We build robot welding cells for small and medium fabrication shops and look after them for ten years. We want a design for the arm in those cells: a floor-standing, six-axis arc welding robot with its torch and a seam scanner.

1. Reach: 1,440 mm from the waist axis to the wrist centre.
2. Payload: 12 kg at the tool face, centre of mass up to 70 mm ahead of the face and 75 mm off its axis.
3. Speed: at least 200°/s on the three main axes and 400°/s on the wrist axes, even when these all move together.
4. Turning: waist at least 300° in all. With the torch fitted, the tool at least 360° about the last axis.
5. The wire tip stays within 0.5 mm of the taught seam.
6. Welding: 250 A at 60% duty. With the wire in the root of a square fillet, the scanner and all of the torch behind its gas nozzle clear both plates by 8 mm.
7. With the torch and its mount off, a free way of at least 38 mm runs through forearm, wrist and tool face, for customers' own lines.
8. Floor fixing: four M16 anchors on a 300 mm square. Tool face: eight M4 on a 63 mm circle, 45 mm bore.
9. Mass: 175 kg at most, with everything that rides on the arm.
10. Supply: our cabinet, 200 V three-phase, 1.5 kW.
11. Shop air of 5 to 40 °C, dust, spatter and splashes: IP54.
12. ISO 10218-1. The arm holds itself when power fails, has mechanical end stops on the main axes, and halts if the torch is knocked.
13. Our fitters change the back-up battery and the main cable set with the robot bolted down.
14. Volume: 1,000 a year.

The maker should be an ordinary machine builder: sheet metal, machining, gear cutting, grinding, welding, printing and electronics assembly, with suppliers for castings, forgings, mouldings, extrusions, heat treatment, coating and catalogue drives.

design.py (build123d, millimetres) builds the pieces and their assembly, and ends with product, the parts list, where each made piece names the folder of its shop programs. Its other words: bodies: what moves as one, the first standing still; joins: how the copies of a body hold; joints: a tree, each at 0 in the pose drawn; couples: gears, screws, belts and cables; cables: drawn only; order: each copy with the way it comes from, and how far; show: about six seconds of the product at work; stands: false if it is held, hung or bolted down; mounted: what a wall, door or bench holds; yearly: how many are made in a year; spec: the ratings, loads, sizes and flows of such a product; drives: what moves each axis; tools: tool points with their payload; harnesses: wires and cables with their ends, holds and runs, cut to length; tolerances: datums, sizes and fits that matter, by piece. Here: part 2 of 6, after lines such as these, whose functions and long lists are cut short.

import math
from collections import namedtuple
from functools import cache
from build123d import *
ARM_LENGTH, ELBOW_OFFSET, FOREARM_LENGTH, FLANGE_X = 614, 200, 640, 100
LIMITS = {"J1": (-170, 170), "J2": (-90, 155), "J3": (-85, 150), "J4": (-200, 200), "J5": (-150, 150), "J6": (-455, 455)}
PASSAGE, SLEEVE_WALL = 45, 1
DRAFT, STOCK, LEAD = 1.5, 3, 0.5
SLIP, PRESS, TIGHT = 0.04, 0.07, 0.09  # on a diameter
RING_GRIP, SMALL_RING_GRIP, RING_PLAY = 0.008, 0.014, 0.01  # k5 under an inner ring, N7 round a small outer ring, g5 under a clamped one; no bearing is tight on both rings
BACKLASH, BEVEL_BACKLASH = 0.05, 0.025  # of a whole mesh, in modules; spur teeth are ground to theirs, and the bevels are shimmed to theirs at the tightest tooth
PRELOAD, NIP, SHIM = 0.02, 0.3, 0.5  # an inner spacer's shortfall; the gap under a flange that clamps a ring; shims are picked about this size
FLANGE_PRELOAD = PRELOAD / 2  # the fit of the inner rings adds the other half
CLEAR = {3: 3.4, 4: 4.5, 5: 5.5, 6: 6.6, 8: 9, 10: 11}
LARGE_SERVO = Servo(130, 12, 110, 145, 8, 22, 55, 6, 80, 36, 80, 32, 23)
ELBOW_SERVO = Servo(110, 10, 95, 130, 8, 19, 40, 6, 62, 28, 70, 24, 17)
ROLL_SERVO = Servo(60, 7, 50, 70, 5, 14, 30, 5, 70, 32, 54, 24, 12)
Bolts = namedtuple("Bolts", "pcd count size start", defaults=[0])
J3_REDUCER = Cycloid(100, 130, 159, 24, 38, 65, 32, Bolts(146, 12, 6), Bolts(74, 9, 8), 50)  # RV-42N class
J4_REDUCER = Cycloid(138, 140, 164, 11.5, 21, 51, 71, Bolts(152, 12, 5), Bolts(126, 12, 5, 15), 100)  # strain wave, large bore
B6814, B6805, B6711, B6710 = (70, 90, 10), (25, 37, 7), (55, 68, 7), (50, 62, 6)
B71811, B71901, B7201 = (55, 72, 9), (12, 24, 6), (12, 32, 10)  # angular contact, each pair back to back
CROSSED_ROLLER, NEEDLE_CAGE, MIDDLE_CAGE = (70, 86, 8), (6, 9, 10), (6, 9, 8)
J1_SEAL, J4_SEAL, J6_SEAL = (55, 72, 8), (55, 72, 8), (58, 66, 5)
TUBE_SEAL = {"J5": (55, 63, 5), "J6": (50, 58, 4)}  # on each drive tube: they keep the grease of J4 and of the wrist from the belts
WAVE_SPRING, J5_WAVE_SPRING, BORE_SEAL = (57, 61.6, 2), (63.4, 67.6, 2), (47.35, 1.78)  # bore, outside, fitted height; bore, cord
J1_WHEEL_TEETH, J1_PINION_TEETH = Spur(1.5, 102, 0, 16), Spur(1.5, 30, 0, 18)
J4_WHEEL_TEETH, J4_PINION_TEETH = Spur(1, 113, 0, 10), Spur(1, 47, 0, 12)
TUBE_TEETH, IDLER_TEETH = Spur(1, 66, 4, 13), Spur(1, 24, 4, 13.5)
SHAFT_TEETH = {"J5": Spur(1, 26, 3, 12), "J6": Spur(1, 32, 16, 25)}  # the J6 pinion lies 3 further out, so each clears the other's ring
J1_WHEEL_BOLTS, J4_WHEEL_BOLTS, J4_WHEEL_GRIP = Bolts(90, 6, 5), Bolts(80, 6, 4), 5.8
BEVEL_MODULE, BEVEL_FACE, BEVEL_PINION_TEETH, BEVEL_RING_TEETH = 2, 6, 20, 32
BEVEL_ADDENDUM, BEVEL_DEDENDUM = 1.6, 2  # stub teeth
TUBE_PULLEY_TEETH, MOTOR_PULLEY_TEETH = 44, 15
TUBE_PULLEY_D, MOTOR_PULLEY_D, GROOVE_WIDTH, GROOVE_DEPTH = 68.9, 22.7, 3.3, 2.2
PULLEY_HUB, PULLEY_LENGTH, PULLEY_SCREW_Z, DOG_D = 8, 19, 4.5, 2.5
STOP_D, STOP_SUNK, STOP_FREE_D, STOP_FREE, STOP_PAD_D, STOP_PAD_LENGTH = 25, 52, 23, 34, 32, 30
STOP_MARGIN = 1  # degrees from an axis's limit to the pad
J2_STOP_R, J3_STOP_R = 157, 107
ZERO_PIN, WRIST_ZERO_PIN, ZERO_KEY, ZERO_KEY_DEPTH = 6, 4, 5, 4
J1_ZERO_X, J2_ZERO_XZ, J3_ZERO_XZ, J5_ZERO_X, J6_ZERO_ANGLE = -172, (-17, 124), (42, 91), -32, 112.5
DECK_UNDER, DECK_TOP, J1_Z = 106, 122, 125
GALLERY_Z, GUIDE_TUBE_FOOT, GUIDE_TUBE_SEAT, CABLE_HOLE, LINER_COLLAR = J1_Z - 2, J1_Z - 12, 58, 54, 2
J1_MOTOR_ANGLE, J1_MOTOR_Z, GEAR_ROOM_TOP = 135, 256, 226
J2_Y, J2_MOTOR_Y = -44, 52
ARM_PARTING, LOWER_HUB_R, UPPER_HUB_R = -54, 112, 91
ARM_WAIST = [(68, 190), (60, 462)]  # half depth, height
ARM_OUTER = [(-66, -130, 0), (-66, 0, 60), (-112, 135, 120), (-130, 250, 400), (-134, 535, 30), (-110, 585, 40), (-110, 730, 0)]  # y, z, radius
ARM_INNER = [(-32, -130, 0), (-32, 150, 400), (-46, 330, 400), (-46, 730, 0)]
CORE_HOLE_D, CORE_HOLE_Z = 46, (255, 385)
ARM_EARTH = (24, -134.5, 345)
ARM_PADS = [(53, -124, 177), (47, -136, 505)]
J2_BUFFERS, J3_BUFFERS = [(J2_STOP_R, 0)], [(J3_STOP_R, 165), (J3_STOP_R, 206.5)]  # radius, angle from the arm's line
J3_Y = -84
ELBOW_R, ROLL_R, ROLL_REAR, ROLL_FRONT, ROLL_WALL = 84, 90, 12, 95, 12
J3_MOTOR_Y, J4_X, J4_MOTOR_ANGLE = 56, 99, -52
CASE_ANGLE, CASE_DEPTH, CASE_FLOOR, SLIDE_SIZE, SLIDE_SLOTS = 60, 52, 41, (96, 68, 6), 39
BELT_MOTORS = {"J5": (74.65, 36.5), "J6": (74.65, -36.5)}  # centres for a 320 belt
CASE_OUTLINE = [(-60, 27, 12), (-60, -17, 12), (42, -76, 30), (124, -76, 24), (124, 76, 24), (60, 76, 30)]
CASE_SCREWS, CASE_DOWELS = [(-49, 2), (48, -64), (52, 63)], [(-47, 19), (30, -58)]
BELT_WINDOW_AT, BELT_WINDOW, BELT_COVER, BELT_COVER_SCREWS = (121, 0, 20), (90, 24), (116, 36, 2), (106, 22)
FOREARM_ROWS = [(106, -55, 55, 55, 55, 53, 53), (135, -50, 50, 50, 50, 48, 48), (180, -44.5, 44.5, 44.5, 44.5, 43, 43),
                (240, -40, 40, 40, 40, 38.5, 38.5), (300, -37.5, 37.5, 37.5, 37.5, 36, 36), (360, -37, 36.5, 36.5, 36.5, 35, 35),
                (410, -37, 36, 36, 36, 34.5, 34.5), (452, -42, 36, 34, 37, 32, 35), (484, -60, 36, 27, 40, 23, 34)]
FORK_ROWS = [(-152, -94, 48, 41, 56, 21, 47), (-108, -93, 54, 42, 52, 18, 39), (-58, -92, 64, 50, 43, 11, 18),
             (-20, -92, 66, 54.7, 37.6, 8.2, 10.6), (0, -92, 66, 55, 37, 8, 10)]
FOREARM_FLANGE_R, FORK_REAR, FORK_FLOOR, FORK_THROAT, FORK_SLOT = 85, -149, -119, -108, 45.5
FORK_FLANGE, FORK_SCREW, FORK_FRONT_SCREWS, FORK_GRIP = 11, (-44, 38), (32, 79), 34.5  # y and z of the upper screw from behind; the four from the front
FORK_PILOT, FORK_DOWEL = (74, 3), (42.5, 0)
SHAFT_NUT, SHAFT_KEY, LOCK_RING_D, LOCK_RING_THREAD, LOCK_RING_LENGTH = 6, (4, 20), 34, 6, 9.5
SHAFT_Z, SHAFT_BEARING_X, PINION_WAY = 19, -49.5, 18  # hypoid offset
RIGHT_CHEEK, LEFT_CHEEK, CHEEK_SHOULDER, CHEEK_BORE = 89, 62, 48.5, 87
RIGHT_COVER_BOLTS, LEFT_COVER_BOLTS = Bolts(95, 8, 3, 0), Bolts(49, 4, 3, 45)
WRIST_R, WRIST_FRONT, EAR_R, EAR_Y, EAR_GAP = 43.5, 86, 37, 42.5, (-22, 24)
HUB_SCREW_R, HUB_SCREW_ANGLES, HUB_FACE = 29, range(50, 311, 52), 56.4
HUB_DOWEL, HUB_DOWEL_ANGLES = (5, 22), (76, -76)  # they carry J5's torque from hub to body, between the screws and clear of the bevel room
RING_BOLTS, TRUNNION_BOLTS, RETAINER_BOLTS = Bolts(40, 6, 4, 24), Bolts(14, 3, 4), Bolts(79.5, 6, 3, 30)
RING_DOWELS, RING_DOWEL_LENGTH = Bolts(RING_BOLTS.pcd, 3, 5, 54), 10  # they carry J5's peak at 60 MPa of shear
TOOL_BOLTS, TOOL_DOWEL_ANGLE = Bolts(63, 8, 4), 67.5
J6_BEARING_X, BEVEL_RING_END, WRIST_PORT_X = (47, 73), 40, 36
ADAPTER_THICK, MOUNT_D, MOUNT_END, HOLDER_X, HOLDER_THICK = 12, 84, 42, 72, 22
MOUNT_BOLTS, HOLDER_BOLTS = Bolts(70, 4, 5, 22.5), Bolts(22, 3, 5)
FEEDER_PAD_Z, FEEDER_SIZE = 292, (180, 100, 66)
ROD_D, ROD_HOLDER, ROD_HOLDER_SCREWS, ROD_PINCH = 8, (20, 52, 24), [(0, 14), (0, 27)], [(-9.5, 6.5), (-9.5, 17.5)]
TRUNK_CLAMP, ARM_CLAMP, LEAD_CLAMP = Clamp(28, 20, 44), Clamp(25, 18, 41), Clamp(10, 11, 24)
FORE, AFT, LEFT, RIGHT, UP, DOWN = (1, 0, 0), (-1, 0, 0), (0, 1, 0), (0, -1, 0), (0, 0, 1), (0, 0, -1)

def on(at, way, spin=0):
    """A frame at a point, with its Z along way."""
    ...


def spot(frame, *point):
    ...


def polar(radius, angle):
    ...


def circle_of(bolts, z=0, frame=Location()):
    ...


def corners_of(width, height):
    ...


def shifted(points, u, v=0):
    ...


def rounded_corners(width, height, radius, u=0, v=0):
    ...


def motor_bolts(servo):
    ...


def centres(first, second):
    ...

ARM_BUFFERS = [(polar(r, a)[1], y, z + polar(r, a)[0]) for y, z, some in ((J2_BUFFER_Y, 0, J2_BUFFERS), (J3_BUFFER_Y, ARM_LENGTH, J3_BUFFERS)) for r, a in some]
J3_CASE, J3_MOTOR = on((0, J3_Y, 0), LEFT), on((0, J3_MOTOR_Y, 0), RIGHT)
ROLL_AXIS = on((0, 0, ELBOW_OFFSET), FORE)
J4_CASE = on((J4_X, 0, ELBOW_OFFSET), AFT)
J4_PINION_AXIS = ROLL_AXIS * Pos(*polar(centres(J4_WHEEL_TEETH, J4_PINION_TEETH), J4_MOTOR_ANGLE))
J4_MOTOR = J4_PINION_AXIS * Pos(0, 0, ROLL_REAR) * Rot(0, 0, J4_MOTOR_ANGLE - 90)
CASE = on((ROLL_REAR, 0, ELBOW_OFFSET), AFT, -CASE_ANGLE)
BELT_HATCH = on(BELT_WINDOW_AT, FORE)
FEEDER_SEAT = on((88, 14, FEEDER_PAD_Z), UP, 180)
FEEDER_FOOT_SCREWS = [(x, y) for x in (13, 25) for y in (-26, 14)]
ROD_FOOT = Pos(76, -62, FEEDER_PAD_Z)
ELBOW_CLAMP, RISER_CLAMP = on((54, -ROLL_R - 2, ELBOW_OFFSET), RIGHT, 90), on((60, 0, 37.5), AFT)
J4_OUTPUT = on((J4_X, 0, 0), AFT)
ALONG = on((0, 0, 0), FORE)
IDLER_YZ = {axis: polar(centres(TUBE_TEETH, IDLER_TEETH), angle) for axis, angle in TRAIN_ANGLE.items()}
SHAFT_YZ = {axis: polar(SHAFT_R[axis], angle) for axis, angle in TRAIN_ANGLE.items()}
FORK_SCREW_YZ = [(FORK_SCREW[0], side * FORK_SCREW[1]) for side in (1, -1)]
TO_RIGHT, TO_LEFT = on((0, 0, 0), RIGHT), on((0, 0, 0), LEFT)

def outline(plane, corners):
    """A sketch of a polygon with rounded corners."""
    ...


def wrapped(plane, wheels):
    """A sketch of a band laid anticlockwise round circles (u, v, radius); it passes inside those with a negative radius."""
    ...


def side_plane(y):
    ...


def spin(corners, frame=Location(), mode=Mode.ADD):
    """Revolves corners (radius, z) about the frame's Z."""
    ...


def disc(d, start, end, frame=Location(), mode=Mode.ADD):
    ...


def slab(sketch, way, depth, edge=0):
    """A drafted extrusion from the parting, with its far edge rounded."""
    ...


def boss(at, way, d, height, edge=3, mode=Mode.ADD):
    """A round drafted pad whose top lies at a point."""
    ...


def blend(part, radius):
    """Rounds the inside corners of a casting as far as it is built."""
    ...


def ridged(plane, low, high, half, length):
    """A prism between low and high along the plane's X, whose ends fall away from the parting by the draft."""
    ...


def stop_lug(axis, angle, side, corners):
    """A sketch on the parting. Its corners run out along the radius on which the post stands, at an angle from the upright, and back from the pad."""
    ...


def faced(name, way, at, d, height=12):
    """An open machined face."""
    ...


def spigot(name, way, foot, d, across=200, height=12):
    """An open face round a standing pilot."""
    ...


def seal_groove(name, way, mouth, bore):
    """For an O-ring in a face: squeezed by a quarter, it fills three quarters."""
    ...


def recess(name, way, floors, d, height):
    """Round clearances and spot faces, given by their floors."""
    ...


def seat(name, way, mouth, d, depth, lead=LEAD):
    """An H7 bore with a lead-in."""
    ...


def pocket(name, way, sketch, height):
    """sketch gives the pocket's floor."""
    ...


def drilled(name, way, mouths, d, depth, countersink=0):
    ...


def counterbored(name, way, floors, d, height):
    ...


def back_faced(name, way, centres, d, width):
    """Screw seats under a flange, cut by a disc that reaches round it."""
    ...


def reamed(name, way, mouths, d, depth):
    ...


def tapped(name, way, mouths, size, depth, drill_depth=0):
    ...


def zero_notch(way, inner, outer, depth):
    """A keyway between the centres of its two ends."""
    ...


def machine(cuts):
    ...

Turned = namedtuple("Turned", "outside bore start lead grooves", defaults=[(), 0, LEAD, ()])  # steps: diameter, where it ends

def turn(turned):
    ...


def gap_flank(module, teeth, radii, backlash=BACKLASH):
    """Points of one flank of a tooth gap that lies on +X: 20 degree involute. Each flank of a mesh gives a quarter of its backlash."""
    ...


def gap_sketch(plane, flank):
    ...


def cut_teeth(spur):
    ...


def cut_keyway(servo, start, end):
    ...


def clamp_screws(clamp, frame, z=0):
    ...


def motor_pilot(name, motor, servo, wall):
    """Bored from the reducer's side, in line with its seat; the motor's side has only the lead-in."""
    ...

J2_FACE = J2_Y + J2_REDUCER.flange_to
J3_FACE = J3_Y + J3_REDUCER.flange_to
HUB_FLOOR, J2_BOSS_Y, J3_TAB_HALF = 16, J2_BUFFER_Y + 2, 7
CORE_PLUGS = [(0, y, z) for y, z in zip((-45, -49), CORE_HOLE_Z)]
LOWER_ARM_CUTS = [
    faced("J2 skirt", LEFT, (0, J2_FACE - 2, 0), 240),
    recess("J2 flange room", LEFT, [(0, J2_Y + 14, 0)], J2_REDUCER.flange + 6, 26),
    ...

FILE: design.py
def arm_half(way, face, edge):
    """The side outline drawn from the parting, and trimmed by that side's face."""
    (low_half, low_z), (high_half, high_z) = ARM_WAIST
    waist = [(low_half + 300, low_z, -300), (high_half + 250, high_z, -250)]
    wheels = [(0, 0, LOWER_HUB_R), *waist, (0, ARM_LENGTH, UPPER_HUB_R), *[(-x, z, r) for x, z, r in waist[::-1]]]
    beyond = ARM_PARTING - 10 * way[1]
    with BuildPart() as part:
        add(slab(wrapped(side_plane(ARM_PARTING), wheels), way, 90))
        extrude(outline(Plane.YZ, [*face, (beyond, face[-1][1]), (beyond, face[0][1])]), 150, both=True, mode=Mode.INTERSECT)
        skin = [f for f in part.faces() if f.normal_at().Y * way[1] > 0.5]
        edges = [e for f in skin for e in f.edges()]
        fillet([e for e in edges if edges.count(e) == 1], edge)
    return part.part


@cache
def lower_arm_body():
    with BuildPart() as part:
        add(arm_half(RIGHT, ARM_OUTER, 11))
        add(arm_half(LEFT, ARM_INNER, 6))
        boss((0, J2_FACE - 2 + STOCK, 0), LEFT, 2 * LOWER_HUB_R - 8, 42, 2)
        blend(part, 8)
        # The boss of J2's stop post, webbed to the skirt, and the tab on the crown for J3's zero pin
        add(slab(wrapped(side_plane(ARM_PARTING), [(0, 90, 38), (0, J2_STOP_R, 26)]), LEFT, J2_BOSS_Y - ARM_PARTING, 3))
        x, z = J3_ZERO_XZ
        tab = wrapped(side_plane(ARM_PARTING), [(0.8 * x, ARM_LENGTH + 0.8 * z, 18), (x, ARM_LENGTH + z, 9)])
        add([slab(tab, way, J3_TAB_HALF, 2) for way in (LEFT, RIGHT)])
        # A swelling keeps the wall round J3's rear stop socket
        x, _, z = ARM_BUFFERS[2]
        swelling = wrapped(side_plane(ARM_PARTING), [(x, z, 25), (x + 12, z, 30)])
        add([slab(swelling, way, depth, 3) for way, depth in ((LEFT, 6), (RIGHT, 68))])
        boss(spot(on(ARM_EARTH, RIGHT), 0, 0, 2), RIGHT, 17, 10, 1)
        # Two low pads at the front edge of the outer face
        for x, y, z in ARM_PADS:
            add(slab(outline(side_plane(y + 18), rounded_corners(22, 46, 8, x, z)), RIGHT, 18, 3))
        spin([(0, J2_Y + 5), (79, J2_Y + 5, 3), (80, J2_Y + 17, 3), (93, J2_Y + 17, 3), (95, 5), (0, 5)], TO_LEFT, Mode.SUBTRACT)
    return part.part


def upper_hub_room():
    with BuildPart() as part:
        spin([(0, J3_Y + 5), (64, J3_Y + 5, 3), (65, J3_Y + 18, 3), (77, J3_Y + 18, 3), (79, -40), (0, -40)], on((0, 0, ARM_LENGTH), LEFT))
    return part.part


def lower_arm_room():
    """The beam's core, carried through two holes in the inner face"""
    rows = [(104, 72, -80, -52), (124, 68, -84, -50), (150, 63, -104, -46), (250, 59, -118, -51), (380, 54, -119, -56), (480, 51, -122, -62), (522, 54, -122, -78)]  # z, half depth, sides
    with BuildPart() as part:
        loft([outline(Plane.XY.offset(z), [(-half, outer, 10), (half, outer, 10), (half, inner, 10), (-half, inner, 10)]) for z, half, outer, inner in rows], ruled=True)
        fillet(part.edges().group_by(Axis.Z)[0] + part.edges().group_by(Axis.Z)[-1], 5)
        for _, _, z in CORE_PLUGS:
            disc(CORE_HOLE_D - 2 * STOCK, -70, -30, on((0, 0, z), LEFT))
        for x, _, z in ARM_BUFFERS:  # a pillar from wall to wall takes each stop post
            disc(46, -130, -30, on((x, 0, z), LEFT), Mode.SUBTRACT)
        x, _, z = ARM_BUFFERS[1]  # this one is joined to the front wall
        extrude(outline(side_plane(-30), rounded_corners(40, 40, 0, x + 20, z)), 100, RIGHT, mode=Mode.SUBTRACT)
    return part.part


@cache
def lower_arm_casting():
    with BuildPart() as part:
        add(lower_arm_body())
        add([lower_arm_room(), upper_hub_room()], mode=Mode.SUBTRACT)
    return part.part


def make_lower_arm():
    with BuildPart() as part:
        add(lower_arm_casting())
        machine(LOWER_ARM_CUTS)
    return part.part


# ================================================================ Elbow housing
ELBOW_PORTS = [((side * 63, J3_MOTOR_Y, 0), LEFT) for side in (1, -1)] + [((ROLL_REAR, -56, ELBOW_OFFSET + z), AFT) for z in (-25, 25)]
ROLL_BEARING_DEPTH = B6711[2] + J5_WAVE_SPRING[2]
ROLL_SEAL_X = ROLL_REAR + ROLL_BEARING_DEPTH + LEAD + TUBE_SEAL["J5"][2]
ELBOW_CUTS = [
    recess("J3 face", RIGHT, [(0, J3_FACE, 0)], 170, 5),
    seat("J3 reducer seat", RIGHT, (0, J3_FACE, 0), J3_REDUCER.pilot, 29, 1),
    recess("J3 motor face", LEFT, [spot(J3_MOTOR)], 152, 8),
    *motor_pilot("J3 motor pilot", J3_MOTOR, ELBOW_SERVO, 24),
    recess("Front face", FORE, [spot(ROLL_AXIS, 0, 0, ROLL_FRONT)], 186, 7),
    recess("J4 flange room", FORE, [spot(J4_CASE, 0, 0, J4_REDUCER.flange_to)], J4_REDUCER.flange + 2, 17),
    seat("J4 reducer seat", FORE, spot(J4_CASE, 0, 0, J4_REDUCER.flange_to), J4_REDUCER.pilot, 32, 1),
    pocket("Rear face", AFT, lambda: outline(Plane.YZ.offset(ROLL_REAR), [(-110, 93, 12), (145, 93, 12), (145, 360, 12), (-110, 360, 12)]), 24),
    seat("J5 tube bearing", AFT, spot(CASE), B6711[1], ROLL_BEARING_DEPTH),
    seat("J5 tube seal", AFT, spot(CASE, 0, 0, -ROLL_BEARING_DEPTH), TUBE_SEAL["J5"][1], TUBE_SEAL["J5"][2] + 3, 0.3),
    seat("J4 motor pilot", AFT, spot(J4_MOTOR), ROLL_SERVO.pilot, ROLL_WALL + 2),
    pocket("Feeder pad", UP, lambda: outline(Plane.XY.offset(FEEDER_PAD_Z), [(29, -84, 11), (110, -84, 11), (110, 62, 11), (29, 62, 11)]), 6),
    counterbored("Clamp face", RIGHT, [spot(ELBOW_CLAMP)], 56, 5),
    tapped("J3 case bolts", RIGHT, circle_of(J3_REDUCER.case_bolts, J3_REDUCER.flange_to, J3_CASE), 6, 13),
    tapped("J3 motor screws", LEFT, circle_of(motor_bolts(ELBOW_SERVO), 0, J3_MOTOR), 8, 17, 19),
    tapped("J4 case bolts", FORE, circle_of(J4_REDUCER.case_bolts, J4_REDUCER.flange_to, J4_CASE), 5, 13),
    tapped("J4 motor screws", AFT, circle_of(motor_bolts(ROLL_SERVO), 0, J4_MOTOR), 5, 8.3, 9.6),
    tapped("Belt case screws", AFT, [spot(CASE, *p) for p in CASE_SCREWS], 6, 14),
    reamed("Belt case dowels", AFT, [spot(CASE, *p) for p in CASE_DOWELS], 4.98, 7),
    tapped("Feeder bracket screws", UP, [spot(FEEDER_SEAT, *p) for p in FEEDER_FOOT_SCREWS], 6, 10.5, 12.1),
    tapped("Rod holder screws", UP, [spot(ROD_FOOT, *p) for p in ROD_HOLDER_SCREWS], 6, 12.5, 14.1),
    tapped("Clamp screws", RIGHT, clamp_screws(ARM_CLAMP, ELBOW_CLAMP), 5, 10),
    reamed("J3 zero", RIGHT, [(J3_ZERO_XZ[0], J3_FACE + STOCK, J3_ZERO_XZ[1])], ZERO_PIN, 10),
    zero_notch(FORE, *[spot(ROLL_AXIS, 0, r, ROLL_FRONT) for r in (ROLL_R - 10, ROLL_R + 4)], ZERO_KEY_DEPTH),
    *[tapped("Grease way", way, [at], 6, 8, 25) for at, way in ELBOW_PORTS],
]


@cache
def elbow_body():
    rear = ROLL_REAR - 5
    neck = [(0, 0, ELBOW_R), (ROLL_FRONT - 14, ELBOW_OFFSET, 10), (rear + 9, ELBOW_OFFSET, 10), (rear - 11, ELBOW_R + 11, -10)]
    pad = [(32, 240), (88, 240), (86, FEEDER_PAD_Z + STOCK, 4), (34, FEEDER_PAD_Z + STOCK, 4)]
    with BuildPart() as lobe:  # round the J4 pinion
        extrude(wrapped(Plane(ROLL_AXIS), [(0, 0, ROLL_R - 4), (*polar(centres(J4_WHEEL_TEETH, J4_PINION_TEETH), J4_MOTOR_ANGLE), 43)]), 70)
        add(ridged(Plane.XY, rear + 0.5, 64, 150, 400), mode=Mode.INTERSECT)
    with BuildPart() as ear:  # closes the front of the belt case
        extrude(wrapped(Plane(ROLL_AXIS), [(0, 0, 45), (78, 16, 32), (96, 61, 25), (0, 114, 26), (-15, 53, 31)]), 40)
        add(ridged(Plane.XY, rear, ROLL_REAR + 10, 150, 400), mode=Mode.INTERSECT)
    with BuildPart() as part:
        disc(2 * ROLL_R, 0, ROLL_FRONT + 10, ROLL_AXIS)
        add(ridged(Plane.XY, rear, ROLL_FRONT + 5, 150, 400), mode=Mode.INTERSECT)
        add([slab(wrapped(side_plane(0), neck), way, width, 6) for way, width in ((LEFT, J3_MOTOR_Y + 5), (RIGHT, -J3_FACE - STOCK))])
        blend(part, 12)
        add([slab(outline(side_plane(0), pad), way, width, 2) for way, width in ((LEFT, 50), (RIGHT, 72))])
        blend(part, 5)
        boss(spot(ELBOW_CLAMP, 0, 0, 2), RIGHT, 53, 12, 1)
        blend(part, 3)
        boss((0, J3_FACE - STOCK, 0), RIGHT, J3_REDUCER.flange + 2, 16, 1)
        add(ear.part)
        blend(part, 3)
        add(lobe.part)
        lug = [(J3_STOP_R - 42, 0, 0), (J3_STOP_R + 8, 0, 4), (J3_STOP_R + 6, 12, 6), (J3_STOP_R - 22, 40, 0)]  # J3's lower stop
        add(slab(stop_lug((0, 0), J3_BUFFERS[0][1] + LIMITS["J3"][0] - STOP_MARGIN, -1, lug), RIGHT, -J3_FACE - STOCK - 1, 2))
        for way, width in ((LEFT, J3_MOTOR_Y - 4), (RIGHT, 28)):  # the rib across the barrel's front
            add(slab(wrapped(side_plane(0), [(*polar(ELBOW_R - 16, -29), 14), (*polar(ELBOW_R - 2, -29), 5)]), way, width, 2))
    return part.part


def elbow_rooms():
    """The grease rooms of J3 and J4"""
    with BuildPart() as j3:
        spin([(0, -52), (62, -52), (62, -16, 3), (72, -10, 5), (72, 33, 5), (44, 33, 3), (44, 64), (0, 64)], TO_LEFT)
        extrude(outline(side_plane(-8), [(24, 20), (66, 20), (76, 60, 20), (76, 102, 10), (24, 102, 10)]), 35, LEFT)
    with BuildPart() as j4:
        floor = ROLL_REAR + ROLL_WALL
        spin([(0, 4), (28, 4), (28, ROLL_SEAL_X + 1, 2), (39, ROLL_SEAL_X + 1, 3), (44, floor, 3), (76, floor, 5), (76, 42, 4), (67, 48, 3), (67, 81, 3), (80, 81, 3), (80, 103), (0, 103)], ROLL_AXIS)
        spin([(0, floor), (29, floor, 3), (29, 47, 3), (0, 47)], J4_PINION_AXIS)
    return [j3.part, j4.part]


@cache
def elbow_casting():
    with BuildPart() as part:
        add(elbow_body())
        add(elbow_rooms(), mode=Mode.SUBTRACT)
    return part.part


def make_elbow_housing():
    with BuildPart() as part:
        add(elbow_casting())
        machine(ELBOW_CUTS)
    return part.part


# ================================================================ Belt case
SLIDE_SCREWS = [(u + side * SLIDE_SLOTS, v) for u, v in BELT_MOTORS.values() for side in (1, -1)]
SLEEVE_BUSH_D, CASE_BEARING_DEPTH = 49, B6710[2] + WAVE_SPRING[2]
BELT_CASE_CUTS = [
    faced("Rim", DOWN, (30, 0, 0), 260),
    recess("Pulley room", DOWN, [(0, 0, CASE_FLOOR)], 76, 6),
    seat("J6 tube bearing", DOWN, (0, 0, CASE_FLOOR), B6710[1], CASE_BEARING_DEPTH),
    seat("Sleeve bush", DOWN, (0, 0, CASE_FLOOR + CASE_BEARING_DEPTH), SLEEVE_BUSH_D, 4, 0),
    reamed("Dowels", DOWN, [(*p, 0) for p in CASE_DOWELS], 5.02, 10),
    faced("Motor face", UP, (30, 0, CASE_DEPTH), 260),
    recess("Pulley holes", UP, [(*p, CASE_FLOOR - 4) for p in BELT_MOTORS.values()], 34, CASE_DEPTH - CASE_FLOOR + 4),
    drilled("Case screws", UP, [(*p, CASE_DEPTH) for p in CASE_SCREWS], CLEAR[6], CASE_DEPTH + 1),
    counterbored("Screw heads", UP, [(*p, CASE_DEPTH - 12) for p in CASE_SCREWS], 11, 12),
    tapped("Slide screws", UP, [(*p, CASE_DEPTH) for p in SLIDE_SCREWS], 5, 16),
    faced("Cover face", FORE, BELT_WINDOW_AT, 160),
    pocket("Belt window", FORE, lambda: outline(Plane(BELT_HATCH * Pos(0, 0, -16)), rounded_corners(*BELT_WINDOW, 6)), 16),
    tapped("Cover screws", FORE, [spot(BELT_HATCH, *p) for p in corners_of(*BELT_COVER_SCREWS)], 4, 9.5),
]


def belt_case_body():
    return slab(outline(Plane.XY.offset(-STOCK), CASE_OUTLINE), UP, CASE_DEPTH + 2 * STOCK, 6)


def belt_room(way=UP, depth=STOCK + CASE_FLOOR - 2):
    return slab(wrapped(Plane.XY.offset(-STOCK), [(0, 0, 39.5), (84, -42, 24), (84, 42, 24)]), way, depth, 3)


@cache
def belt_case_casting():
    with BuildPart() as part:
        add(belt_case_body())
        add(belt_room(), mode=Mode.SUBTRACT)
    return part.part


def make_belt_case():
    with BuildPart() as part:
        add(belt_case_casting())
        machine(BELT_CASE_CUTS)
    return part.part


# ================================================================ Forearm
def section_corners(row):
    """The upper half of a section, from the left side over to the right."""
    _, right, left, high_right, high_left, round_right, round_left = row
    lean = math.tan(math.radians(DRAFT + 0.5))
    return [(left, 0, 0), (left - lean * high_left, high_left, round_left), (right + lean * high_right, high_right, round_right), (right, 0, 0)]


def section(row):
    upper = section_corners(row)
    return outline(Plane.YZ.offset(row[0]), upper + [(y, -z, r) for y, z, r in upper[2:0:-1]])


FOREARM_END = FOREARM_LENGTH + FORK_REAR
FOREARM_BOLT_FACE = 11
FOREARM_CUTS = [
    faced("Rear face", AFT, (ROLL_FRONT + 1, 0, 0), 190),
    seat("Reducer seat", AFT, (ROLL_FRONT + 1, 0, 0), J4_REDUCER.carrier, J4_X - ROLL_FRONT - 1),
    seal_groove("Reducer O-ring", AFT, (J4_X, 0, 0), J4_REDUCER.seal),
    seat("Tube seal", AFT, (J4_X, 0, 0), J4_SEAL[1], J4_SEAL[2] + 1),
    faced("Pilot's end", FORE, (FOREARM_END + FORK_PILOT[1], -20, 0), 190),
    spigot("Front face", FORE, (FOREARM_END, 0, 0), FORK_PILOT[0] - 0.02),
    seat("J5 tube bearing", FORE, (FOREARM_END + FORK_PILOT[1], 0, 0), B6711[1], B6711[2] + FORK_PILOT[1]),
    recess("Bearing relief", FORE, [(FOREARM_END - B6711[2] - 1, 0, 0)], 64, 1),
    reamed("Idler pins", FORE, [(FOREARM_END, *p) for p in IDLER_YZ.values()], 6.02, 9),
    reamed("Fork dowel", FORE, [(FOREARM_END, *FORK_DOWEL)], 6.02, FORK_FLANGE + 4),
    zero_notch(AFT, *[(ROLL_FRONT + 1, 0, r) for r in (FOREARM_FLANGE_R - 5, FOREARM_FLANGE_R + 4)], ZERO_KEY_DEPTH),
    counterbored("Shaft nuts", FORE, [(FOREARM_END - SHAFT_NUT - 1.5, *p) for p in SHAFT_YZ.values()], 24, SHAFT_NUT + 1.5),
    drilled("Reducer bolts", AFT, circle_of(J4_REDUCER.carrier_bolts, 0, J4_OUTPUT), CLEAR[5], 18),
    back_faced("Reducer bolt heads", AFT, circle_of(J4_REDUCER.carrier_bolts._replace(pcd=195), -FOREARM_BOLT_FACE, J4_OUTPUT), 80, 6),
    drilled("Fork screws", FORE, [(FOREARM_END, *p) for p in FORK_SCREW_YZ], CLEAR[5], FORK_FLANGE + 4),
    tapped("Fork front screws", FORE, [(FOREARM_END, *p) for p in corners_of(*FORK_FRONT_SCREWS)], 5, 16, 17),
    back_faced("Fork screw heads", FORE, [(FOREARM_END - FORK_FLANGE, y - 4, z + math.copysign(14.5, z)) for y, z in FORK_SCREW_YZ], 40, 6),
]


@cache
def forearm_body():
    with BuildPart() as front:
        extrude(section((FOREARM_END - 20, *FORK_ROWS[0][1:])), 30, FORE)
        add(ridged(Plane.XZ, FOREARM_END - FORK_FLANGE - STOCK, FOREARM_END + 5, 100, 100), mode=Mode.INTERSECT)
    with BuildPart() as part:
        spin([(0, 85), (FOREARM_FLANGE_R, 85), (FOREARM_FLANGE_R, 104, 4), (73, 107, 2), (71, 112, 2), (0, 124)], ALONG)
        add(ridged(Plane.XZ, ROLL_FRONT - 4, 200, 100, 100), mode=Mode.INTERSECT)
        loft([section(row) for row in FOREARM_ROWS])
        blend(part, 5)
        add(front.part)
    return part.part


def forearm_room():
    with BuildPart() as part:
        spin([(0, 85), (33, 85), (33, 112, 3), (44, 116, 3), (44, 125, 40), (36, 200, 300), (31, 320, 300), (31, FOREARM_END + 8), (0, FOREARM_END + 8)], ALONG)
    return part.part


@cache
def forearm_casting():
    with BuildPart() as part:
        add(forearm_body())
        add(forearm_room(), mode=Mode.SUBTRACT)
    return part.part


def make_forearm():
    with BuildPart() as part:
        add(forearm_casting())
        machine(FOREARM_CUTS)
    return part.part


# ================================================================ Fork
def gear_chamber():
    """Room for the tube gears, idlers and shaft gears"""
    shafts = [(*at, LOCK_RING_D / 2 + 1) for at in SHAFT_YZ.values()]
    return wrapped(Plane.YZ.offset(FORK_FLOOR), [(0, 0, 35.5), (-41, 37.5, -10), *shafts, (-41, -37.5, -10)])


ROLLER_FACE = CHEEK_SHOULDER + CROSSED_ROLLER[2]
FORK_CUTS = [
    faced("Rear face", AFT, (FORK_REAR, -20, 0), 190),
    seat("Pilot", AFT, (FORK_REAR, 0, 0), FORK_PILOT[0], FORK_PILOT[1] + LEAD),
    pocket("Gear chamber", AFT, gear_chamber, FORK_FLOOR - FORK_REAR),
    seat("J6 tube bearing", AFT, (FORK_FLOOR, 0, 0), B6710[1], B6710[2]),
    recess("Bearing relief", AFT, [(FORK_FLOOR + B6710[2] + 0.5, 0, 0)], 58, 0.5),
    recess("Sleeve seat", AFT, [(FORK_THROAT + 2, 0, 0)], PASSAGE + 0.1, 7),
    drilled("Pinion ways", AFT, [(FORK_FLOOR, *p) for p in SHAFT_YZ.values()], PINION_WAY, 88),
    *[seat("Pinion bearings", AFT, (FORK_FLOOR, *p), B7201[1], SHAFT_BEARING_X + SHIM - FORK_FLOOR, 0) for p in SHAFT_YZ.values()],
    tapped("Lock rings", AFT, [(FORK_FLOOR, *p) for p in SHAFT_YZ.values()], LOCK_RING_D, LOCK_RING_THREAD + 2.5, LOCK_RING_LENGTH + 1.5),
    reamed("Idler pins", AFT, [(FORK_FLOOR, *p) for p in IDLER_YZ.values()], 5.98, 7),
    reamed("Dowel", AFT, [(FORK_REAR, *FORK_DOWEL)], 5.98, 12),
    tapped("Fork screws", AFT, [(FORK_REAR, *p) for p in FORK_SCREW_YZ], 5, 16),
    drilled("Front screws", AFT, [(FORK_REAR, *p) for p in corners_of(*FORK_FRONT_SCREWS)], CLEAR[5], FORK_THROAT - FORK_REAR),
    counterbored("Front screw heads", FORE, [(FORK_REAR + FORK_GRIP, *p) for p in corners_of(*FORK_FRONT_SCREWS)], 10, 7),
    recess("Right cover face", RIGHT, [(0, -RIGHT_CHEEK, 0)], 108, 5),
    seat("Right cover seat", RIGHT, (0, -RIGHT_CHEEK, 0), CHEEK_BORE, RIGHT_CHEEK - ROLLER_FACE - 1, 1),
    seat("Crossed roller seat", RIGHT, (0, -ROLLER_FACE - 1, 0), CROSSED_ROLLER[1], CROSSED_ROLLER[2] + 1, 0),
    recess("Hub hole", RIGHT, [(0, 1 - FORK_SLOT, 0)], 80, 4),
    tapped("Right cover screws", RIGHT, circle_of(RIGHT_COVER_BOLTS, RIGHT_CHEEK, TO_RIGHT), 3, 7),
    recess("Left cover face", LEFT, [(0, LEFT_CHEEK, 0)], 62, 6),
    seat("Trunnion bearing", LEFT, (0, LEFT_CHEEK, 0), B6805[1], LEFT_CHEEK - CHEEK_SHOULDER),
    recess("Trunnion hole", LEFT, [(0, FORK_SLOT - 1, 0)], 33, 4),
    tapped("Left cover screws", LEFT, circle_of(LEFT_COVER_BOLTS, LEFT_CHEEK, TO_LEFT), 3, 7),
    recess("J5 zero face", LEFT, [(J5_ZERO_X, LEFT_CHEEK, 0)], 11, 6),
    reamed("J5 zero", LEFT, [(J5_ZERO_X, LEFT_CHEEK, 0)], WRIST_ZERO_PIN, LEFT_CHEEK - FORK_SLOT + 1),
]


def cut_slot(right, left, throat, mouth, radius):
    """A slot through Z that opens by the draft on both sides of the parting."""
    reach = 70
    grow = reach * math.tan(math.radians(DRAFT))
    back = math.copysign(1, throat - mouth)
    loft([outline(Plane.XY.offset(z), [(mouth, right - g), (mouth, left + g), (throat + back * g, left + g, radius + g), (throat + back * g, right - g, radius + g)])
          for z, g in ((-reach, grow), (0, 0), (reach, grow))], ruled=True, mode=Mode.SUBTRACT)


@cache
def fork_casting():
    with BuildPart() as part:
        loft([section(row) for row in FORK_ROWS])
        revolve(outline(Plane.YZ, section_corners(FORK_ROWS[-1])), Axis.Y, 180)
        add(ridged(Plane.XZ, FORK_REAR - 2.9, 100, 100, 100), mode=Mode.INTERSECT)
        cut_slot(-FORK_SLOT, FORK_SLOT, FORK_THROAT, 80, 12)
    return part.part


def make_fork():
    with BuildPart() as part:
        add(fork_casting())
        machine(FORK_CUTS)
    return part.part


# ================================================================ Wrist body
HUB_SCREWS = [polar(HUB_SCREW_R, angle) for angle in HUB_SCREW_ANGLES]
HUB_DOWELS = [polar(HUB_SCREW_R, angle) for angle in HUB_DOWEL_ANGLES]
LINER_D = 47.2
WRIST_PORTS = [((WRIST_PORT_X, 0, WRIST_R * way[2]), way) for way in (UP, DOWN)]  # inlet and vent of the bevel room

WRIST_BODY_CUTS = [
    recess("Right ear", RIGHT, [(0, -EAR_Y, 0)], 78, 6),
    seat("Hub pilot", RIGHT, (0, -EAR_Y, 0), 46, 17.5),
    tapped("Hub screws", RIGHT, [spot(TO_RIGHT, *p, EAR_Y) for p in HUB_SCREWS], 4, 12),
    recess("Left ear", LEFT, [(0, EAR_Y, 0)], 78, 6),
    seat("Trunnion pilot", LEFT, (0, EAR_Y, 0), B6805[0] + SLIP, 3),
    tapped("Trunnion screws", LEFT, circle_of(TRUNNION_BOLTS, EAR_Y - 3, TO_LEFT), 4, 9),
    reamed("J5 zero", LEFT, [(J5_ZERO_X, EAR_Y, 0)], WRIST_ZERO_PIN, 8),
    faced("Front face", FORE, (WRIST_FRONT, 0, 0), 100),
    seat("J6 bearings", FORE, (WRIST_FRONT, 0, 0), B71811[1], WRIST_FRONT - J6_BEARING_X[0] + SHIM),
    recess("Bevel room", FORE, [(12, 0, 0)], 67, J6_BEARING_X[0] - 12),
    seat("Liner seat", FORE, (12, 0, 0), LINER_D, 8, 0),
    tapped("Retainer screws", FORE, circle_of(RETAINER_BOLTS, WRIST_FRONT, ALONG), 3, 9),
    *[tapped("Grease way", way, [at], 6, 8.5, 12) for at, way in WRIST_PORTS],
]
# Hub and body are screwed together, drilled and reamed as one, and marked as a pair; the ear's holes are then eased to H7, so that the hub draws off
EAR_DOWEL_CUTS = [seat("Hub dowels", RIGHT, spot(TO_RIGHT, *p, EAR_Y), HUB_DOWEL[0], 11, 0.3) for p in HUB_DOWELS]


@cache
def wrist_body_outside():
    with BuildPart() as part:
        spin([(0, -EAR_Y - 4), (EAR_R, -EAR_Y - 1.5, 2), (EAR_R, EAR_Y + 1.5, 2), (0, EAR_Y + 4)], TO_LEFT)
        spin([(0, 2), (EAR_R - 2, 2), (WRIST_R, 26, 30), (WRIST_R, WRIST_FRONT + 5), (0, WRIST_FRONT + 5)], ALONG)
        blend(part, 3)
        add(ridged(Plane.XZ, -60, WRIST_FRONT + 3.5, 60, 60), mode=Mode.INTERSECT)
        cut_slot(*EAR_GAP, 6, -60, 3)
    return part.part


def wrist_body_room():
    with BuildPart() as part:
        spin([(0, 15), (30, 15, 4), (33, WRIST_FRONT + 5), (0, WRIST_FRONT + 5)], ALONG)
    return part.part


@cache
def wrist_body_casting():
    with BuildPart() as part:
        add(wrist_body_outside())
        add(wrist_body_room(), mode=Mode.SUBTRACT)
    return part.part


def make_wrist_body():
    with BuildPart() as part:
        add(wrist_body_casting())
        machine(WRIST_BODY_CUTS + EAR_DOWEL_CUTS)
    return part.part


# ================================================================ Gears
# Their seats and the spur teeth are ground after hardening, so that a mesh closes only at 0.10 (J1) or 0.07 of growth and run-out.
# The bevel teeth are smoothed in a vibrating bowl instead, and all are phosphated against scuffing
def tip_d(spur):
    return spur.module * (spur.teeth + 2)


def set_screw_holes(size, hub_d, bore_d, z, ways=(LEFT,)):
    return [tapped("Set screw", way, [tuple(Vector(way) * hub_d / 2 + Vector(0, 0, z))], size, (hub_d - bore_d) / 2 + 2.2, (hub_d - bore_d) / 2 + 3.5) for way in ways]


def turned_piece(turned, cuts=(), spur=None, keyed_for=None):
    with BuildPart() as part:
        turn(turned)
        machine(cuts)
        if keyed_for:
            cut_keyway(keyed_for, turned.start, turned.outside[-1][1])
        if spur:
            cut_teeth(spur)
    return part.part


TUBE_SIZE, TUBE_WALL = {"J5": B6711[0], "J6": B6710[0]}, 1.5
TUBE_D = {axis: size - SLIP for axis, size in TUBE_SIZE.items()}  # under gear and front bearing
GEAR_COLLAR_END = TUBE_TEETH.end + 3  # the J5 tube's gear carries the seal between the tubes
GEAR_SEAL_FLOOR = GEAR_COLLAR_END - TUBE_SEAL["J6"][2]
TUBE_SPAN = {"J5": (ROLL_REAR - PULLEY_LENGTH, FOREARM_END + GEAR_SEAL_FLOOR - 1), "J6": (ROLL_REAR - CASE_FLOOR - B6710[2] - 1, FOREARM_LENGTH + FORK_FLOOR + B6710[2])}
CHAMBER = FORK_FLOOR - FORK_REAR

J1_WHEEL = Turned([(tip_d(J1_WHEEL_TEETH), J1_WHEEL_TEETH.end)], [(75, J1_WHEEL_TEETH.end)])
J1_WHEEL_CUTS = [drilled("Bolt holes", UP, circle_of(J1_WHEEL_BOLTS, J1_WHEEL_TEETH.end), CLEAR[5], J1_WHEEL_TEETH.end)]
J4_WHEEL = Turned([(tip_d(J4_WHEEL_TEETH), J4_WHEEL_TEETH.end)], [(68, J4_WHEEL_TEETH.end)])
J4_WHEEL_CUTS = [drilled("Bolt holes", UP, circle_of(J4_WHEEL_BOLTS, J4_WHEEL_TEETH.end), CLEAR[4], J4_WHEEL_TEETH.end),
                 counterbored("Screw heads", UP, circle_of(J4_WHEEL_BOLTS, J4_WHEEL_GRIP), 7.5, J4_WHEEL_TEETH.end - J4_WHEEL_GRIP)]
J1_PINION = Turned([(tip_d(J1_PINION_TEETH), J1_PINION_TEETH.end), (38, 32)], [(LARGE_SERVO.shaft, 32)])
J1_PINION_CUTS = set_screw_holes(5, 38, LARGE_SERVO.shaft, 26)
J4_PINION = Turned([(tip_d(J4_PINION_TEETH), J4_PINION_TEETH.end), (27, 23)], [(ROLL_SERVO.shaft, 23)])
J4_PINION_CUTS = set_screw_holes(4, 27, ROLL_SERVO.shaft, 18)
J5_TUBE_GEAR = Turned([(59, TUBE_TEETH.start), (tip_d(TUBE_TEETH), TUBE_TEETH.end), (63, GEAR_COLLAR_END)],
                      [(TUBE_D["J5"] - PRESS, GEAR_SEAL_FLOOR), (TUBE_SEAL["J6"][1], GEAR_COLLAR_END)], lead=0.3)
J6_TUBE_GEAR = Turned([(54, TUBE_TEETH.start), (tip_d(TUBE_TEETH), TUBE_TEETH.end)], [(TUBE_D["J6"] - PRESS, TUBE_TEETH.end)], lead=0.3)
IDLER = Turned([(13, IDLER_TEETH.start), (tip_d(IDLER_TEETH), IDLER_TEETH.end), (13, CHAMBER - 0.2)], [(NEEDLE_CAGE[1], CHAMBER - 0.2)], lead=0.3)
PINION_SEAT = namedtuple("Keyed", "shaft key")(B7201[0], SHAFT_KEY[0])
SHAFT_GEAR_X, SHAFT_HUB_D = FORK_REAR + 1, 20
SHAFT_GEAR_LENGTH = FORK_FLOOR + LOCK_RING_LENGTH - SHAFT_GEAR_X
SHAFT_GEAR = {axis: Turned([(SHAFT_HUB_D, spur.start), (tip_d(spur), spur.end), (SHAFT_HUB_D, SHAFT_GEAR_LENGTH - 1), (18, SHAFT_GEAR_LENGTH)], [(B7201[0], SHAFT_GEAR_LENGTH)], lead=0.3)
              for axis, spur in SHAFT_TEETH.items()}


def make_j1_wheel():
    return turned_piece(J1_WHEEL, J1_WHEEL_CUTS, J1_WHEEL_TEETH)


def make_j1_pinion():
    return turned_piece(J1_PINION, J1_PINION_CUTS, J1_PINION_TEETH, LARGE_SERVO)


def make_j4_wheel():
    return turned_piece(J4_WHEEL, J4_WHEEL_CUTS, J4_WHEEL_TEETH)


def make_j4_pinion():
    return turned_piece(J4_PINION, J4_PINION_CUTS, J4_PINION_TEETH, ROLL_SERVO)


def make_j5_tube_gear():
    return turned_piece(J5_TUBE_GEAR, spur=TUBE_TEETH)


def make_j6_tube_gear():
    return turned_piece(J6_TUBE_GEAR, spur=TUBE_TEETH)


def make_idler():
    return turned_piece(IDLER, spur=IDLER_TEETH)


def make_shaft_gear():
    return turned_piece(SHAFT_GEAR["J5"], spur=SHAFT_TEETH["J5"], keyed_for=PINION_SEAT)


def make_j6_shaft_gear():
    return turned_piece(SHAFT_GEAR["J6"], spur=SHAFT_TEETH["J6"], keyed_for=PINION_SEAT)


# The bevel pair: each piece has the common apex at its origin
CONE_DISTANCE = BEVEL_MODULE * math.hypot(BEVEL_PINION_TEETH, BEVEL_RING_TEETH) / 2


def cone_angle(teeth):
    return math.degrees(math.asin(BEVEL_MODULE * teeth / 2 / CONE_DISTANCE))


def bevel_tips(teeth):
    """Diameter and z of the tip cone at toe and heel."""
    heel = Vector(CONE_DISTANCE, BEVEL_ADDENDUM).rotate(Axis.Z, cone_angle(teeth))
    return [(2 * heel.Y * part, heel.X * part) for part in (1 - BEVEL_FACE / CONE_DISTANCE, 1)]


def bevel_gap(teeth):
    """One tooth gap, on +X: the gap of the back cone's spur gear, tapering to the apex."""
    axial, radial = polar(1, cone_angle(teeth))
    pitch_r = BEVEL_MODULE * teeth / axial / 2
    flank = gap_flank(BEVEL_MODULE, teeth / axial, [pitch_r - BEVEL_DEDENDUM, pitch_r, pitch_r + BEVEL_ADDENDUM + 0.3], BEVEL_BACKLASH)
    sections = []
    for part in (0.65, 1.25):
        plane = Plane(Vector(radial, 0, axial) * CONE_DISTANCE * part, x_dir=(axial, 0, -radial), z_dir=(radial, 0, axial))
        sections.append(gap_sketch(plane, [((u - pitch_r) * part, v * part) for u, v in flank]))
    with BuildPart() as gap:
        loft(sections, ruled=True)
    return gap.part


def cut_bevel_teeth(teeth):
    gap = bevel_gap(teeth)
    with PolarLocations(0, teeth):
        add(gap, mode=Mode.SUBTRACT)


(PINION_TOE, PINION_HEEL), (RING_TOE, RING_HEEL) = bevel_tips(BEVEL_PINION_TEETH), bevel_tips(BEVEL_RING_TEETH)
HUB_START, HUB_END, CROSS_SHAFT_END, CROSS_SHAFT_FLAT = EAR_Y - 5, 63.5, 77, 4.5
CROSS_SHAFT = Turned([(*PINION_HEEL, PINION_TOE[0]), (PINION_HEEL[0], HUB_START - 1.5), (16, HUB_START - SHIM), (B71901[0], CROSS_SHAFT_END)], (), PINION_TOE[1], 0.3)
CROSS_SHAFT_CUTS = [tapped("End screw", UP, [(0, 0, CROSS_SHAFT_END)], 4, 10),
                    *[pocket("Flats", UP, lambda side=side: outline(Plane.XY.offset(HUB_END + 1), shifted(corners_of(16, 30), side * (CROSS_SHAFT_FLAT + 8))), 14) for side in (1, -1)]]
RING_SEAT_D, RING_SEAT_X, BORE_GROOVE = 52, 27, (50.3, 2.4)  # the flange shaft's end closes the groove of the bore seal
BEVEL_RING = Turned([(*RING_HEEL, RING_TOE[0]), (RING_HEEL[0], 25), (60, BEVEL_RING_END)],
                    [(LINER_D + 0.6, RING_SEAT_X - BORE_GROOVE[1]), (BORE_GROOVE[0], RING_SEAT_X), (RING_SEAT_D, BEVEL_RING_END)], RING_TOE[1], 0.3)


def make_cross_shaft():
    with BuildPart() as part:
        turn(CROSS_SHAFT)
        machine(CROSS_SHAFT_CUTS)
        cut_bevel_teeth(BEVEL_PINION_TEETH)
    return part.part


def make_bevel_ring():
    with BuildPart() as part:
        turn(BEVEL_RING)
        cut_bevel_teeth(BEVEL_RING_TEETH)
    return part.part


# ================================================================ Drive tubes and pulleys
PULLEY_X = {"J5": ROLL_REAR, "J6": ROLL_REAR - PULLEY_LENGTH}
TUBE_CUTS = {axis: [drilled("Dog hole", way, [(way[0] * TUBE_SIZE[axis] / 2, 0, x - PULLEY_SCREW_Z - TUBE_SPAN[axis][0])], DOG_D, TUBE_WALL + 1, DOG_D + 0.5) for way in (FORE, AFT)]
             for axis, x in PULLEY_X.items()}
TUBE_FRONT_SEAT = {"J5": FOREARM_END - B6711[2] - 1, "J6": FOREARM_END + CHAMBER - TUBE_TEETH.end}
TUBE_NOSE, TUBE_NOSE_FALL = 2, 1  # the ground cone that leads a tube through its seals


def tube_steps(axis):
    """Precision tube that comes surface-hardened, straightened and ground to k5: the seals and the rear bearing run on it as it is sold."""
    (start, end), size = TUBE_SPAN[axis], TUBE_SIZE[axis]
    outside = [(size, TUBE_NOSE, size - TUBE_NOSE_FALL), (size, TUBE_FRONT_SEAT[axis] - start), (TUBE_D[axis], end - start)]
    return Turned(outside, [(size - 2 * TUBE_WALL, end - start)], lead=0)


def make_j5_tube():
    return turned_piece(tube_steps("J5"), TUBE_CUTS["J5"])


def make_j6_tube():
    return turned_piece(tube_steps("J6"), TUBE_CUTS["J6"])


SLEEVE_SPAN = (ROLL_REAR - CASE_DEPTH - 3, FOREARM_LENGTH + FORK_THROAT)


def make_guide_sleeve():
    """Stands still inside the J6 tube, so that a cable led through the arm lies on nothing that runs."""
    with BuildPart() as part:
        with BuildSketch():
            Circle(PASSAGE / 2)
            Circle(PASSAGE / 2 - SLEEVE_WALL, mode=Mode.SUBTRACT)
        extrude(amount=SLEEVE_SPAN[1] - SLEEVE_SPAN[0])
    return part.part


# Each pulley slides on its tube and drives it by the dog points of two screws, which stand in holes; a third screw takes up the play
PULLEY_HUB_D = 73
PULLEY_RIM = [(PULLEY_HUB_D, PULLEY_HUB), (TUBE_PULLEY_D, PULLEY_LENGTH)]
TUBE_PULLEY = {"J5": Turned([(B6711[0] + 4, 1), *PULLEY_RIM], [(B6711[0] + SLIP, PULLEY_LENGTH)], lead=0.3),
               "J6": Turned([*PULLEY_RIM, (B6710[0] + 3.6, CASE_FLOOR - PULLEY_LENGTH)], [(B6710[0] + SLIP, CASE_FLOOR - PULLEY_LENGTH)], 1, 0.3)}
TUBE_PULLEY_CUTS = {axis: set_screw_holes(4, PULLEY_HUB_D, size, PULLEY_SCREW_Z, (FORE, AFT, RIGHT)) for axis, size in TUBE_SIZE.items()}
GROOVE_R = TUBE_PULLEY_D / 2 - GROOVE_DEPTH + GROOVE_WIDTH / 2


def tube_pulley(axis):
    with BuildPart() as part:
        turn(TUBE_PULLEY[axis])
        machine(TUBE_PULLEY_CUTS[axis])
        with BuildSketch(Plane.XY.offset(PULLEY_HUB)):
            with PolarLocations(GROOVE_R + 1, TUBE_PULLEY_TEETH):
                SlotCenterToCenter(2, GROOVE_WIDTH)
        extrude(amount=PULLEY_LENGTH, mode=Mode.SUBTRACT)
    return part.part


def make_j5_tube_pulley():
    return tube_pulley("J5")


def make_j6_tube_pulley():
    return tube_pulley("J6")


# ================================================================ Turned pieces
GUIDE_TUBE_TOP, GUIDE_TUBE_BORE, CABLE_WAY = GEAR_ROOM_TOP + 22, 50, 46
GUIDE_TUBE = Turned([(GUIDE_TUBE_SEAT + TIGHT, GALLERY_Z), (J1_SEAL[0], GUIDE_TUBE_TOP - 3), (J1_SEAL[0] - 2, GUIDE_TUBE_TOP, J1_SEAL[0])],
                    [(GUIDE_TUBE_BORE, GUIDE_TUBE_TOP)], GUIDE_TUBE_FOOT)  # the seal's track is induction hardened and ground
# Lines the harness's way through J1, from a bell mouth under the deck; the guide tube stands on its collar
BELL_MOUTH = DECK_UNDER - 6
CABLE_LINER = Turned([(CABLE_HOLE - 0.3, GUIDE_TUBE_FOOT - LINER_COLLAR), (GUIDE_TUBE_SEAT - 0.3, GUIDE_TUBE_FOOT), (GUIDE_TUBE_BORE + PRESS, GUIDE_TUBE_TOP)],
                     [(CABLE_WAY + 2, BELL_MOUTH + 3, CABLE_WAY + 6), (CABLE_WAY, BELL_MOUTH + 8, CABLE_WAY + 2), (CABLE_WAY, GUIDE_TUBE_TOP)], BELL_MOUTH)
LINER_END = RING_SEAT_X + 3
LINER = Turned([(LINER_D + PRESS, LINER_END)], [(PASSAGE, LINER_END)], 6.5, 0.4)  # the bore seal runs on it
WRIST_HUB = Turned([(46 - 0.02, EAR_Y), (74, CHEEK_SHOULDER), (CROSSED_ROLLER[0] - RING_PLAY, HUB_FACE), (28, HUB_END)],
                   [(B71901[1] - SMALL_RING_GRIP, HUB_START + B71901[2]), (21, HUB_END - B71901[2]), (B71901[1] - SMALL_RING_GRIP, HUB_END)], HUB_START)
WRIST_HUB_CUTS = [drilled("Ear screws", UP, [(*p, HUB_FACE) for p in HUB_SCREWS], CLEAR[4], HUB_FACE - EAR_Y),
                  counterbored("Screw heads", UP, [(*p, HUB_FACE - 4.4) for p in HUB_SCREWS], 8, 4.4),
                  tapped("Ring screws", UP, circle_of(RING_BOLTS, HUB_FACE), 4, 10),
                  reamed("Ring dowels", UP, circle_of(RING_DOWELS, HUB_FACE), RING_DOWELS.size - 0.02, 7)]
HUB_DOWEL_CUTS = [seat("Ear dowels", UP, (*p, HUB_FACE), HUB_DOWEL[0] - 0.01, HUB_FACE - EAR_Y + 3, 0.3) for p in HUB_DOWELS]  # a light press, so that the roller seat stays round
TRUNNION_END = 58
TRUNNION = Turned([(B6805[0] + RING_GRIP, CHEEK_SHOULDER + B6805[2]), (28, TRUNNION_END)], (), EAR_Y - 3)
TRUNNION_CUTS = [drilled("Screws", UP, circle_of(TRUNNION_BOLTS, TRUNNION_END), CLEAR[4], TRUNNION_END - TRUNNION.start)]
J6_FRONT, FLANGE_THREAD_END, FLANGE_NUT_LENGTH = J6_BEARING_X[1] + B71811[2], J6_BEARING_X[0] - 1.1, 6
FLANGE_SHAFT = Turned([(RING_SEAT_D + TIGHT, BEVEL_RING_END), (B71811[0], FLANGE_THREAD_END), (B71811[0] + RING_GRIP, J6_BEARING_X[0], B71811[0]),
                       (B71811[0] + RING_GRIP, J6_FRONT), (58, FLANGE_X - 9), (72, FLANGE_X)],
                      [(LINER_D + 0.6, LINER_END + 0.5), (PASSAGE, FLANGE_X)], RING_SEAT_X, grooves=[(B71811[0] - 1.6, B71811[0] + 1, FLANGE_THREAD_END, 1.6)])
FLANGE_NUT = Turned([(65, FLANGE_NUT_LENGTH - 1), (60, FLANGE_NUT_LENGTH)], [(B71811[0], FLANGE_NUT_LENGTH)], lead=0.3)  # M55 x 1
FLANGE_NUT_CUTS = [counterbored("Spanner holes", DOWN, circle_of(Bolts(60, 4, 0), 3), 2.5, 3)]
LOCK_RING = Turned([(LOCK_RING_D, LOCK_RING_THREAD), (B7201[1] - 0.4, LOCK_RING_LENGTH)], [(SHAFT_HUB_D + 2, LOCK_RING_LENGTH - 1), (26, LOCK_RING_LENGTH)])  # M34 x 1.5
LOCK_RING_CUTS = [counterbored("Spanner holes", DOWN, circle_of(Bolts(27.5, 4, 0), 4), 2.5, 4)]
SLEEVE_BUSH = Turned([(SLEEVE_BUSH_D + TIGHT, 0), (52, 6)], [(PASSAGE + 0.3, 4), (PASSAGE - 2 * SLEEVE_WALL, 6)], -3)
TOOL_DOWEL = polar(TOOL_BOLTS.pcd / 2, TOOL_DOWEL_ANGLE)
FLANGE_SHAFT_CUTS = [tapped("Tool screws", UP, circle_of(TOOL_BOLTS, FLANGE_X), 4, 10.5, 11), reamed("Tool dowel", UP, [(*TOOL_DOWEL, FLANGE_X)], 3.98, 5),
                     zero_notch(UP, *[(*polar(r, J6_ZERO_ANGLE), FLANGE_X) for r in (33, 40)], 9.5)]
J6_SPAN = J6_BEARING_X[1] - J6_BEARING_X[0] - B71811[2]
# Each inner spacer is ground short, so that its nut or screw preloads the pair as it comes tight
INNER_SPACER = Turned([(59, J6_SPAN - FLANGE_PRELOAD)], [(B71811[0] + 0.2, J6_SPAN - FLANGE_PRELOAD)], lead=0.3)
OUTER_SPACER = Turned([(B71811[1] - 0.2, J6_SPAN)], [(67, J6_SPAN)], lead=0.3)
SHAFT_SPAN = SHAFT_BEARING_X - FORK_FLOOR - LOCK_RING_LENGTH - 2 * B7201[2]
SHAFT_SPACER = Turned([(B7201[1] - 0.2, SHAFT_SPAN)], [(27, SHAFT_SPAN)], lead=0.3)
PINION_SPACER = Turned([(17, SHAFT_SPAN - PRELOAD)], [(B7201[0] + 0.1, SHAFT_SPAN - PRELOAD)], lead=0.3)
CROSS_SPAN = HUB_END - HUB_START - 2 * B71901[2]
CROSS_SPACER = Turned([(15, CROSS_SPAN - PRELOAD)], [(B71901[0] + 0.1, CROSS_SPAN - PRELOAD)], lead=0.3)
STOP_POST = Turned([(STOP_D - SLIP, 0), (STOP_FREE_D, 3, STOP_D - SLIP), (STOP_FREE_D, STOP_FREE)], (), -STOP_SUNK, 1)
STOP_POST_CUTS = [tapped("Drawing thread", UP, [(0, 0, STOP_FREE)], 8, 12)]
RETAINER_END = FLANGE_X - 9.5
RETAINER = Turned([(B71811[1] - 0.1, WRIST_FRONT + NIP), (2 * WRIST_R, RETAINER_END)], [(J6_SEAL[1], J6_FRONT + 1.5 + J6_SEAL[2]), (60, RETAINER_END)], J6_FRONT,
                  grooves=[(B71811[1] - 2.3, B71811[1], J6_FRONT + 1.2, 2)])  # its spigot clamps the outer rings
RETAINER_CUTS = [drilled("Screws", UP, circle_of(RETAINER_BOLTS, RETAINER_END), CLEAR[3], RETAINER_END - WRIST_FRONT),
                 zero_notch(UP, *[(*polar(r, J6_ZERO_ANGLE), RETAINER_END) for r in (WRIST_R - 5, WRIST_R + 4)], 2)]
RIGHT_COVER_END, LEFT_COVER_END = RIGHT_CHEEK + 4, LEFT_CHEEK + 5
# The right cover's skirt is the presser flange of the crossed roller bearing, and is notched for the two pinions
RIGHT_COVER = Turned([(CROSSED_ROLLER[1] - 0.2, RIGHT_CHEEK - 11), (CHEEK_BORE - 0.1, RIGHT_CHEEK - 9, CROSSED_ROLLER[1] - 0.2), (CHEEK_BORE - 0.1, RIGHT_CHEEK + NIP), (104, RIGHT_COVER_END)],
                     [(80.5, RIGHT_CHEEK - 5), (0, RIGHT_COVER_END, 0)], ROLLER_FACE, grooves=[(CHEEK_BORE - 2.3, CHEEK_BORE, RIGHT_CHEEK - 4, 2)])
RIGHT_COVER_CUTS = [drilled("Screws", UP, circle_of(RIGHT_COVER_BOLTS, RIGHT_COVER_END), CLEAR[3], 4), tapped("Grease way", UP, [(0, 32, RIGHT_COVER_END)], 6, 11, 11.5),
                    *[pocket("Pinion notch", DOWN, lambda y=y, z=z: outline(Plane.XY.offset(PINION_WAY / 2 - y), rounded_corners(36, PINION_WAY, 6, -36, z)), 25) for y, z in SHAFT_YZ.values()]]
LEFT_COVER = Turned([(B6805[1] - 0.1, LEFT_CHEEK), (58, LEFT_COVER_END)], [(30, LEFT_CHEEK + 1.5), (0, LEFT_COVER_END, 0)], CHEEK_SHOULDER + B6805[2] + 0.1, 1, [(34.7, 37, LEFT_CHEEK - 3.5, 2)])
LEFT_COVER_CUTS = [drilled("Screws", UP, circle_of(LEFT_COVER_BOLTS, LEFT_COVER_END), CLEAR[3], 5)]
ADAPTER = Turned([(PASSAGE - 0.06, 0), (MOUNT_D - 2, ADAPTER_THICK)], [(30, ADAPTER_THICK)], -3)
ADAPTER_CUTS = [drilled("Flange screws", UP, circle_of(TOOL_BOLTS, ADAPTER_THICK), CLEAR[4], ADAPTER_THICK),
                counterbored("Screw heads", UP, circle_of(TOOL_BOLTS, 5), 8, ADAPTER_THICK - 5),
                tapped("Mount screws", UP, circle_of(MOUNT_BOLTS, ADAPTER_THICK), 5, ADAPTER_THICK + 2),
                reamed("Dowel", UP, [(*TOOL_DOWEL, ADAPTER_THICK)], 4.02, ADAPTER_THICK)]
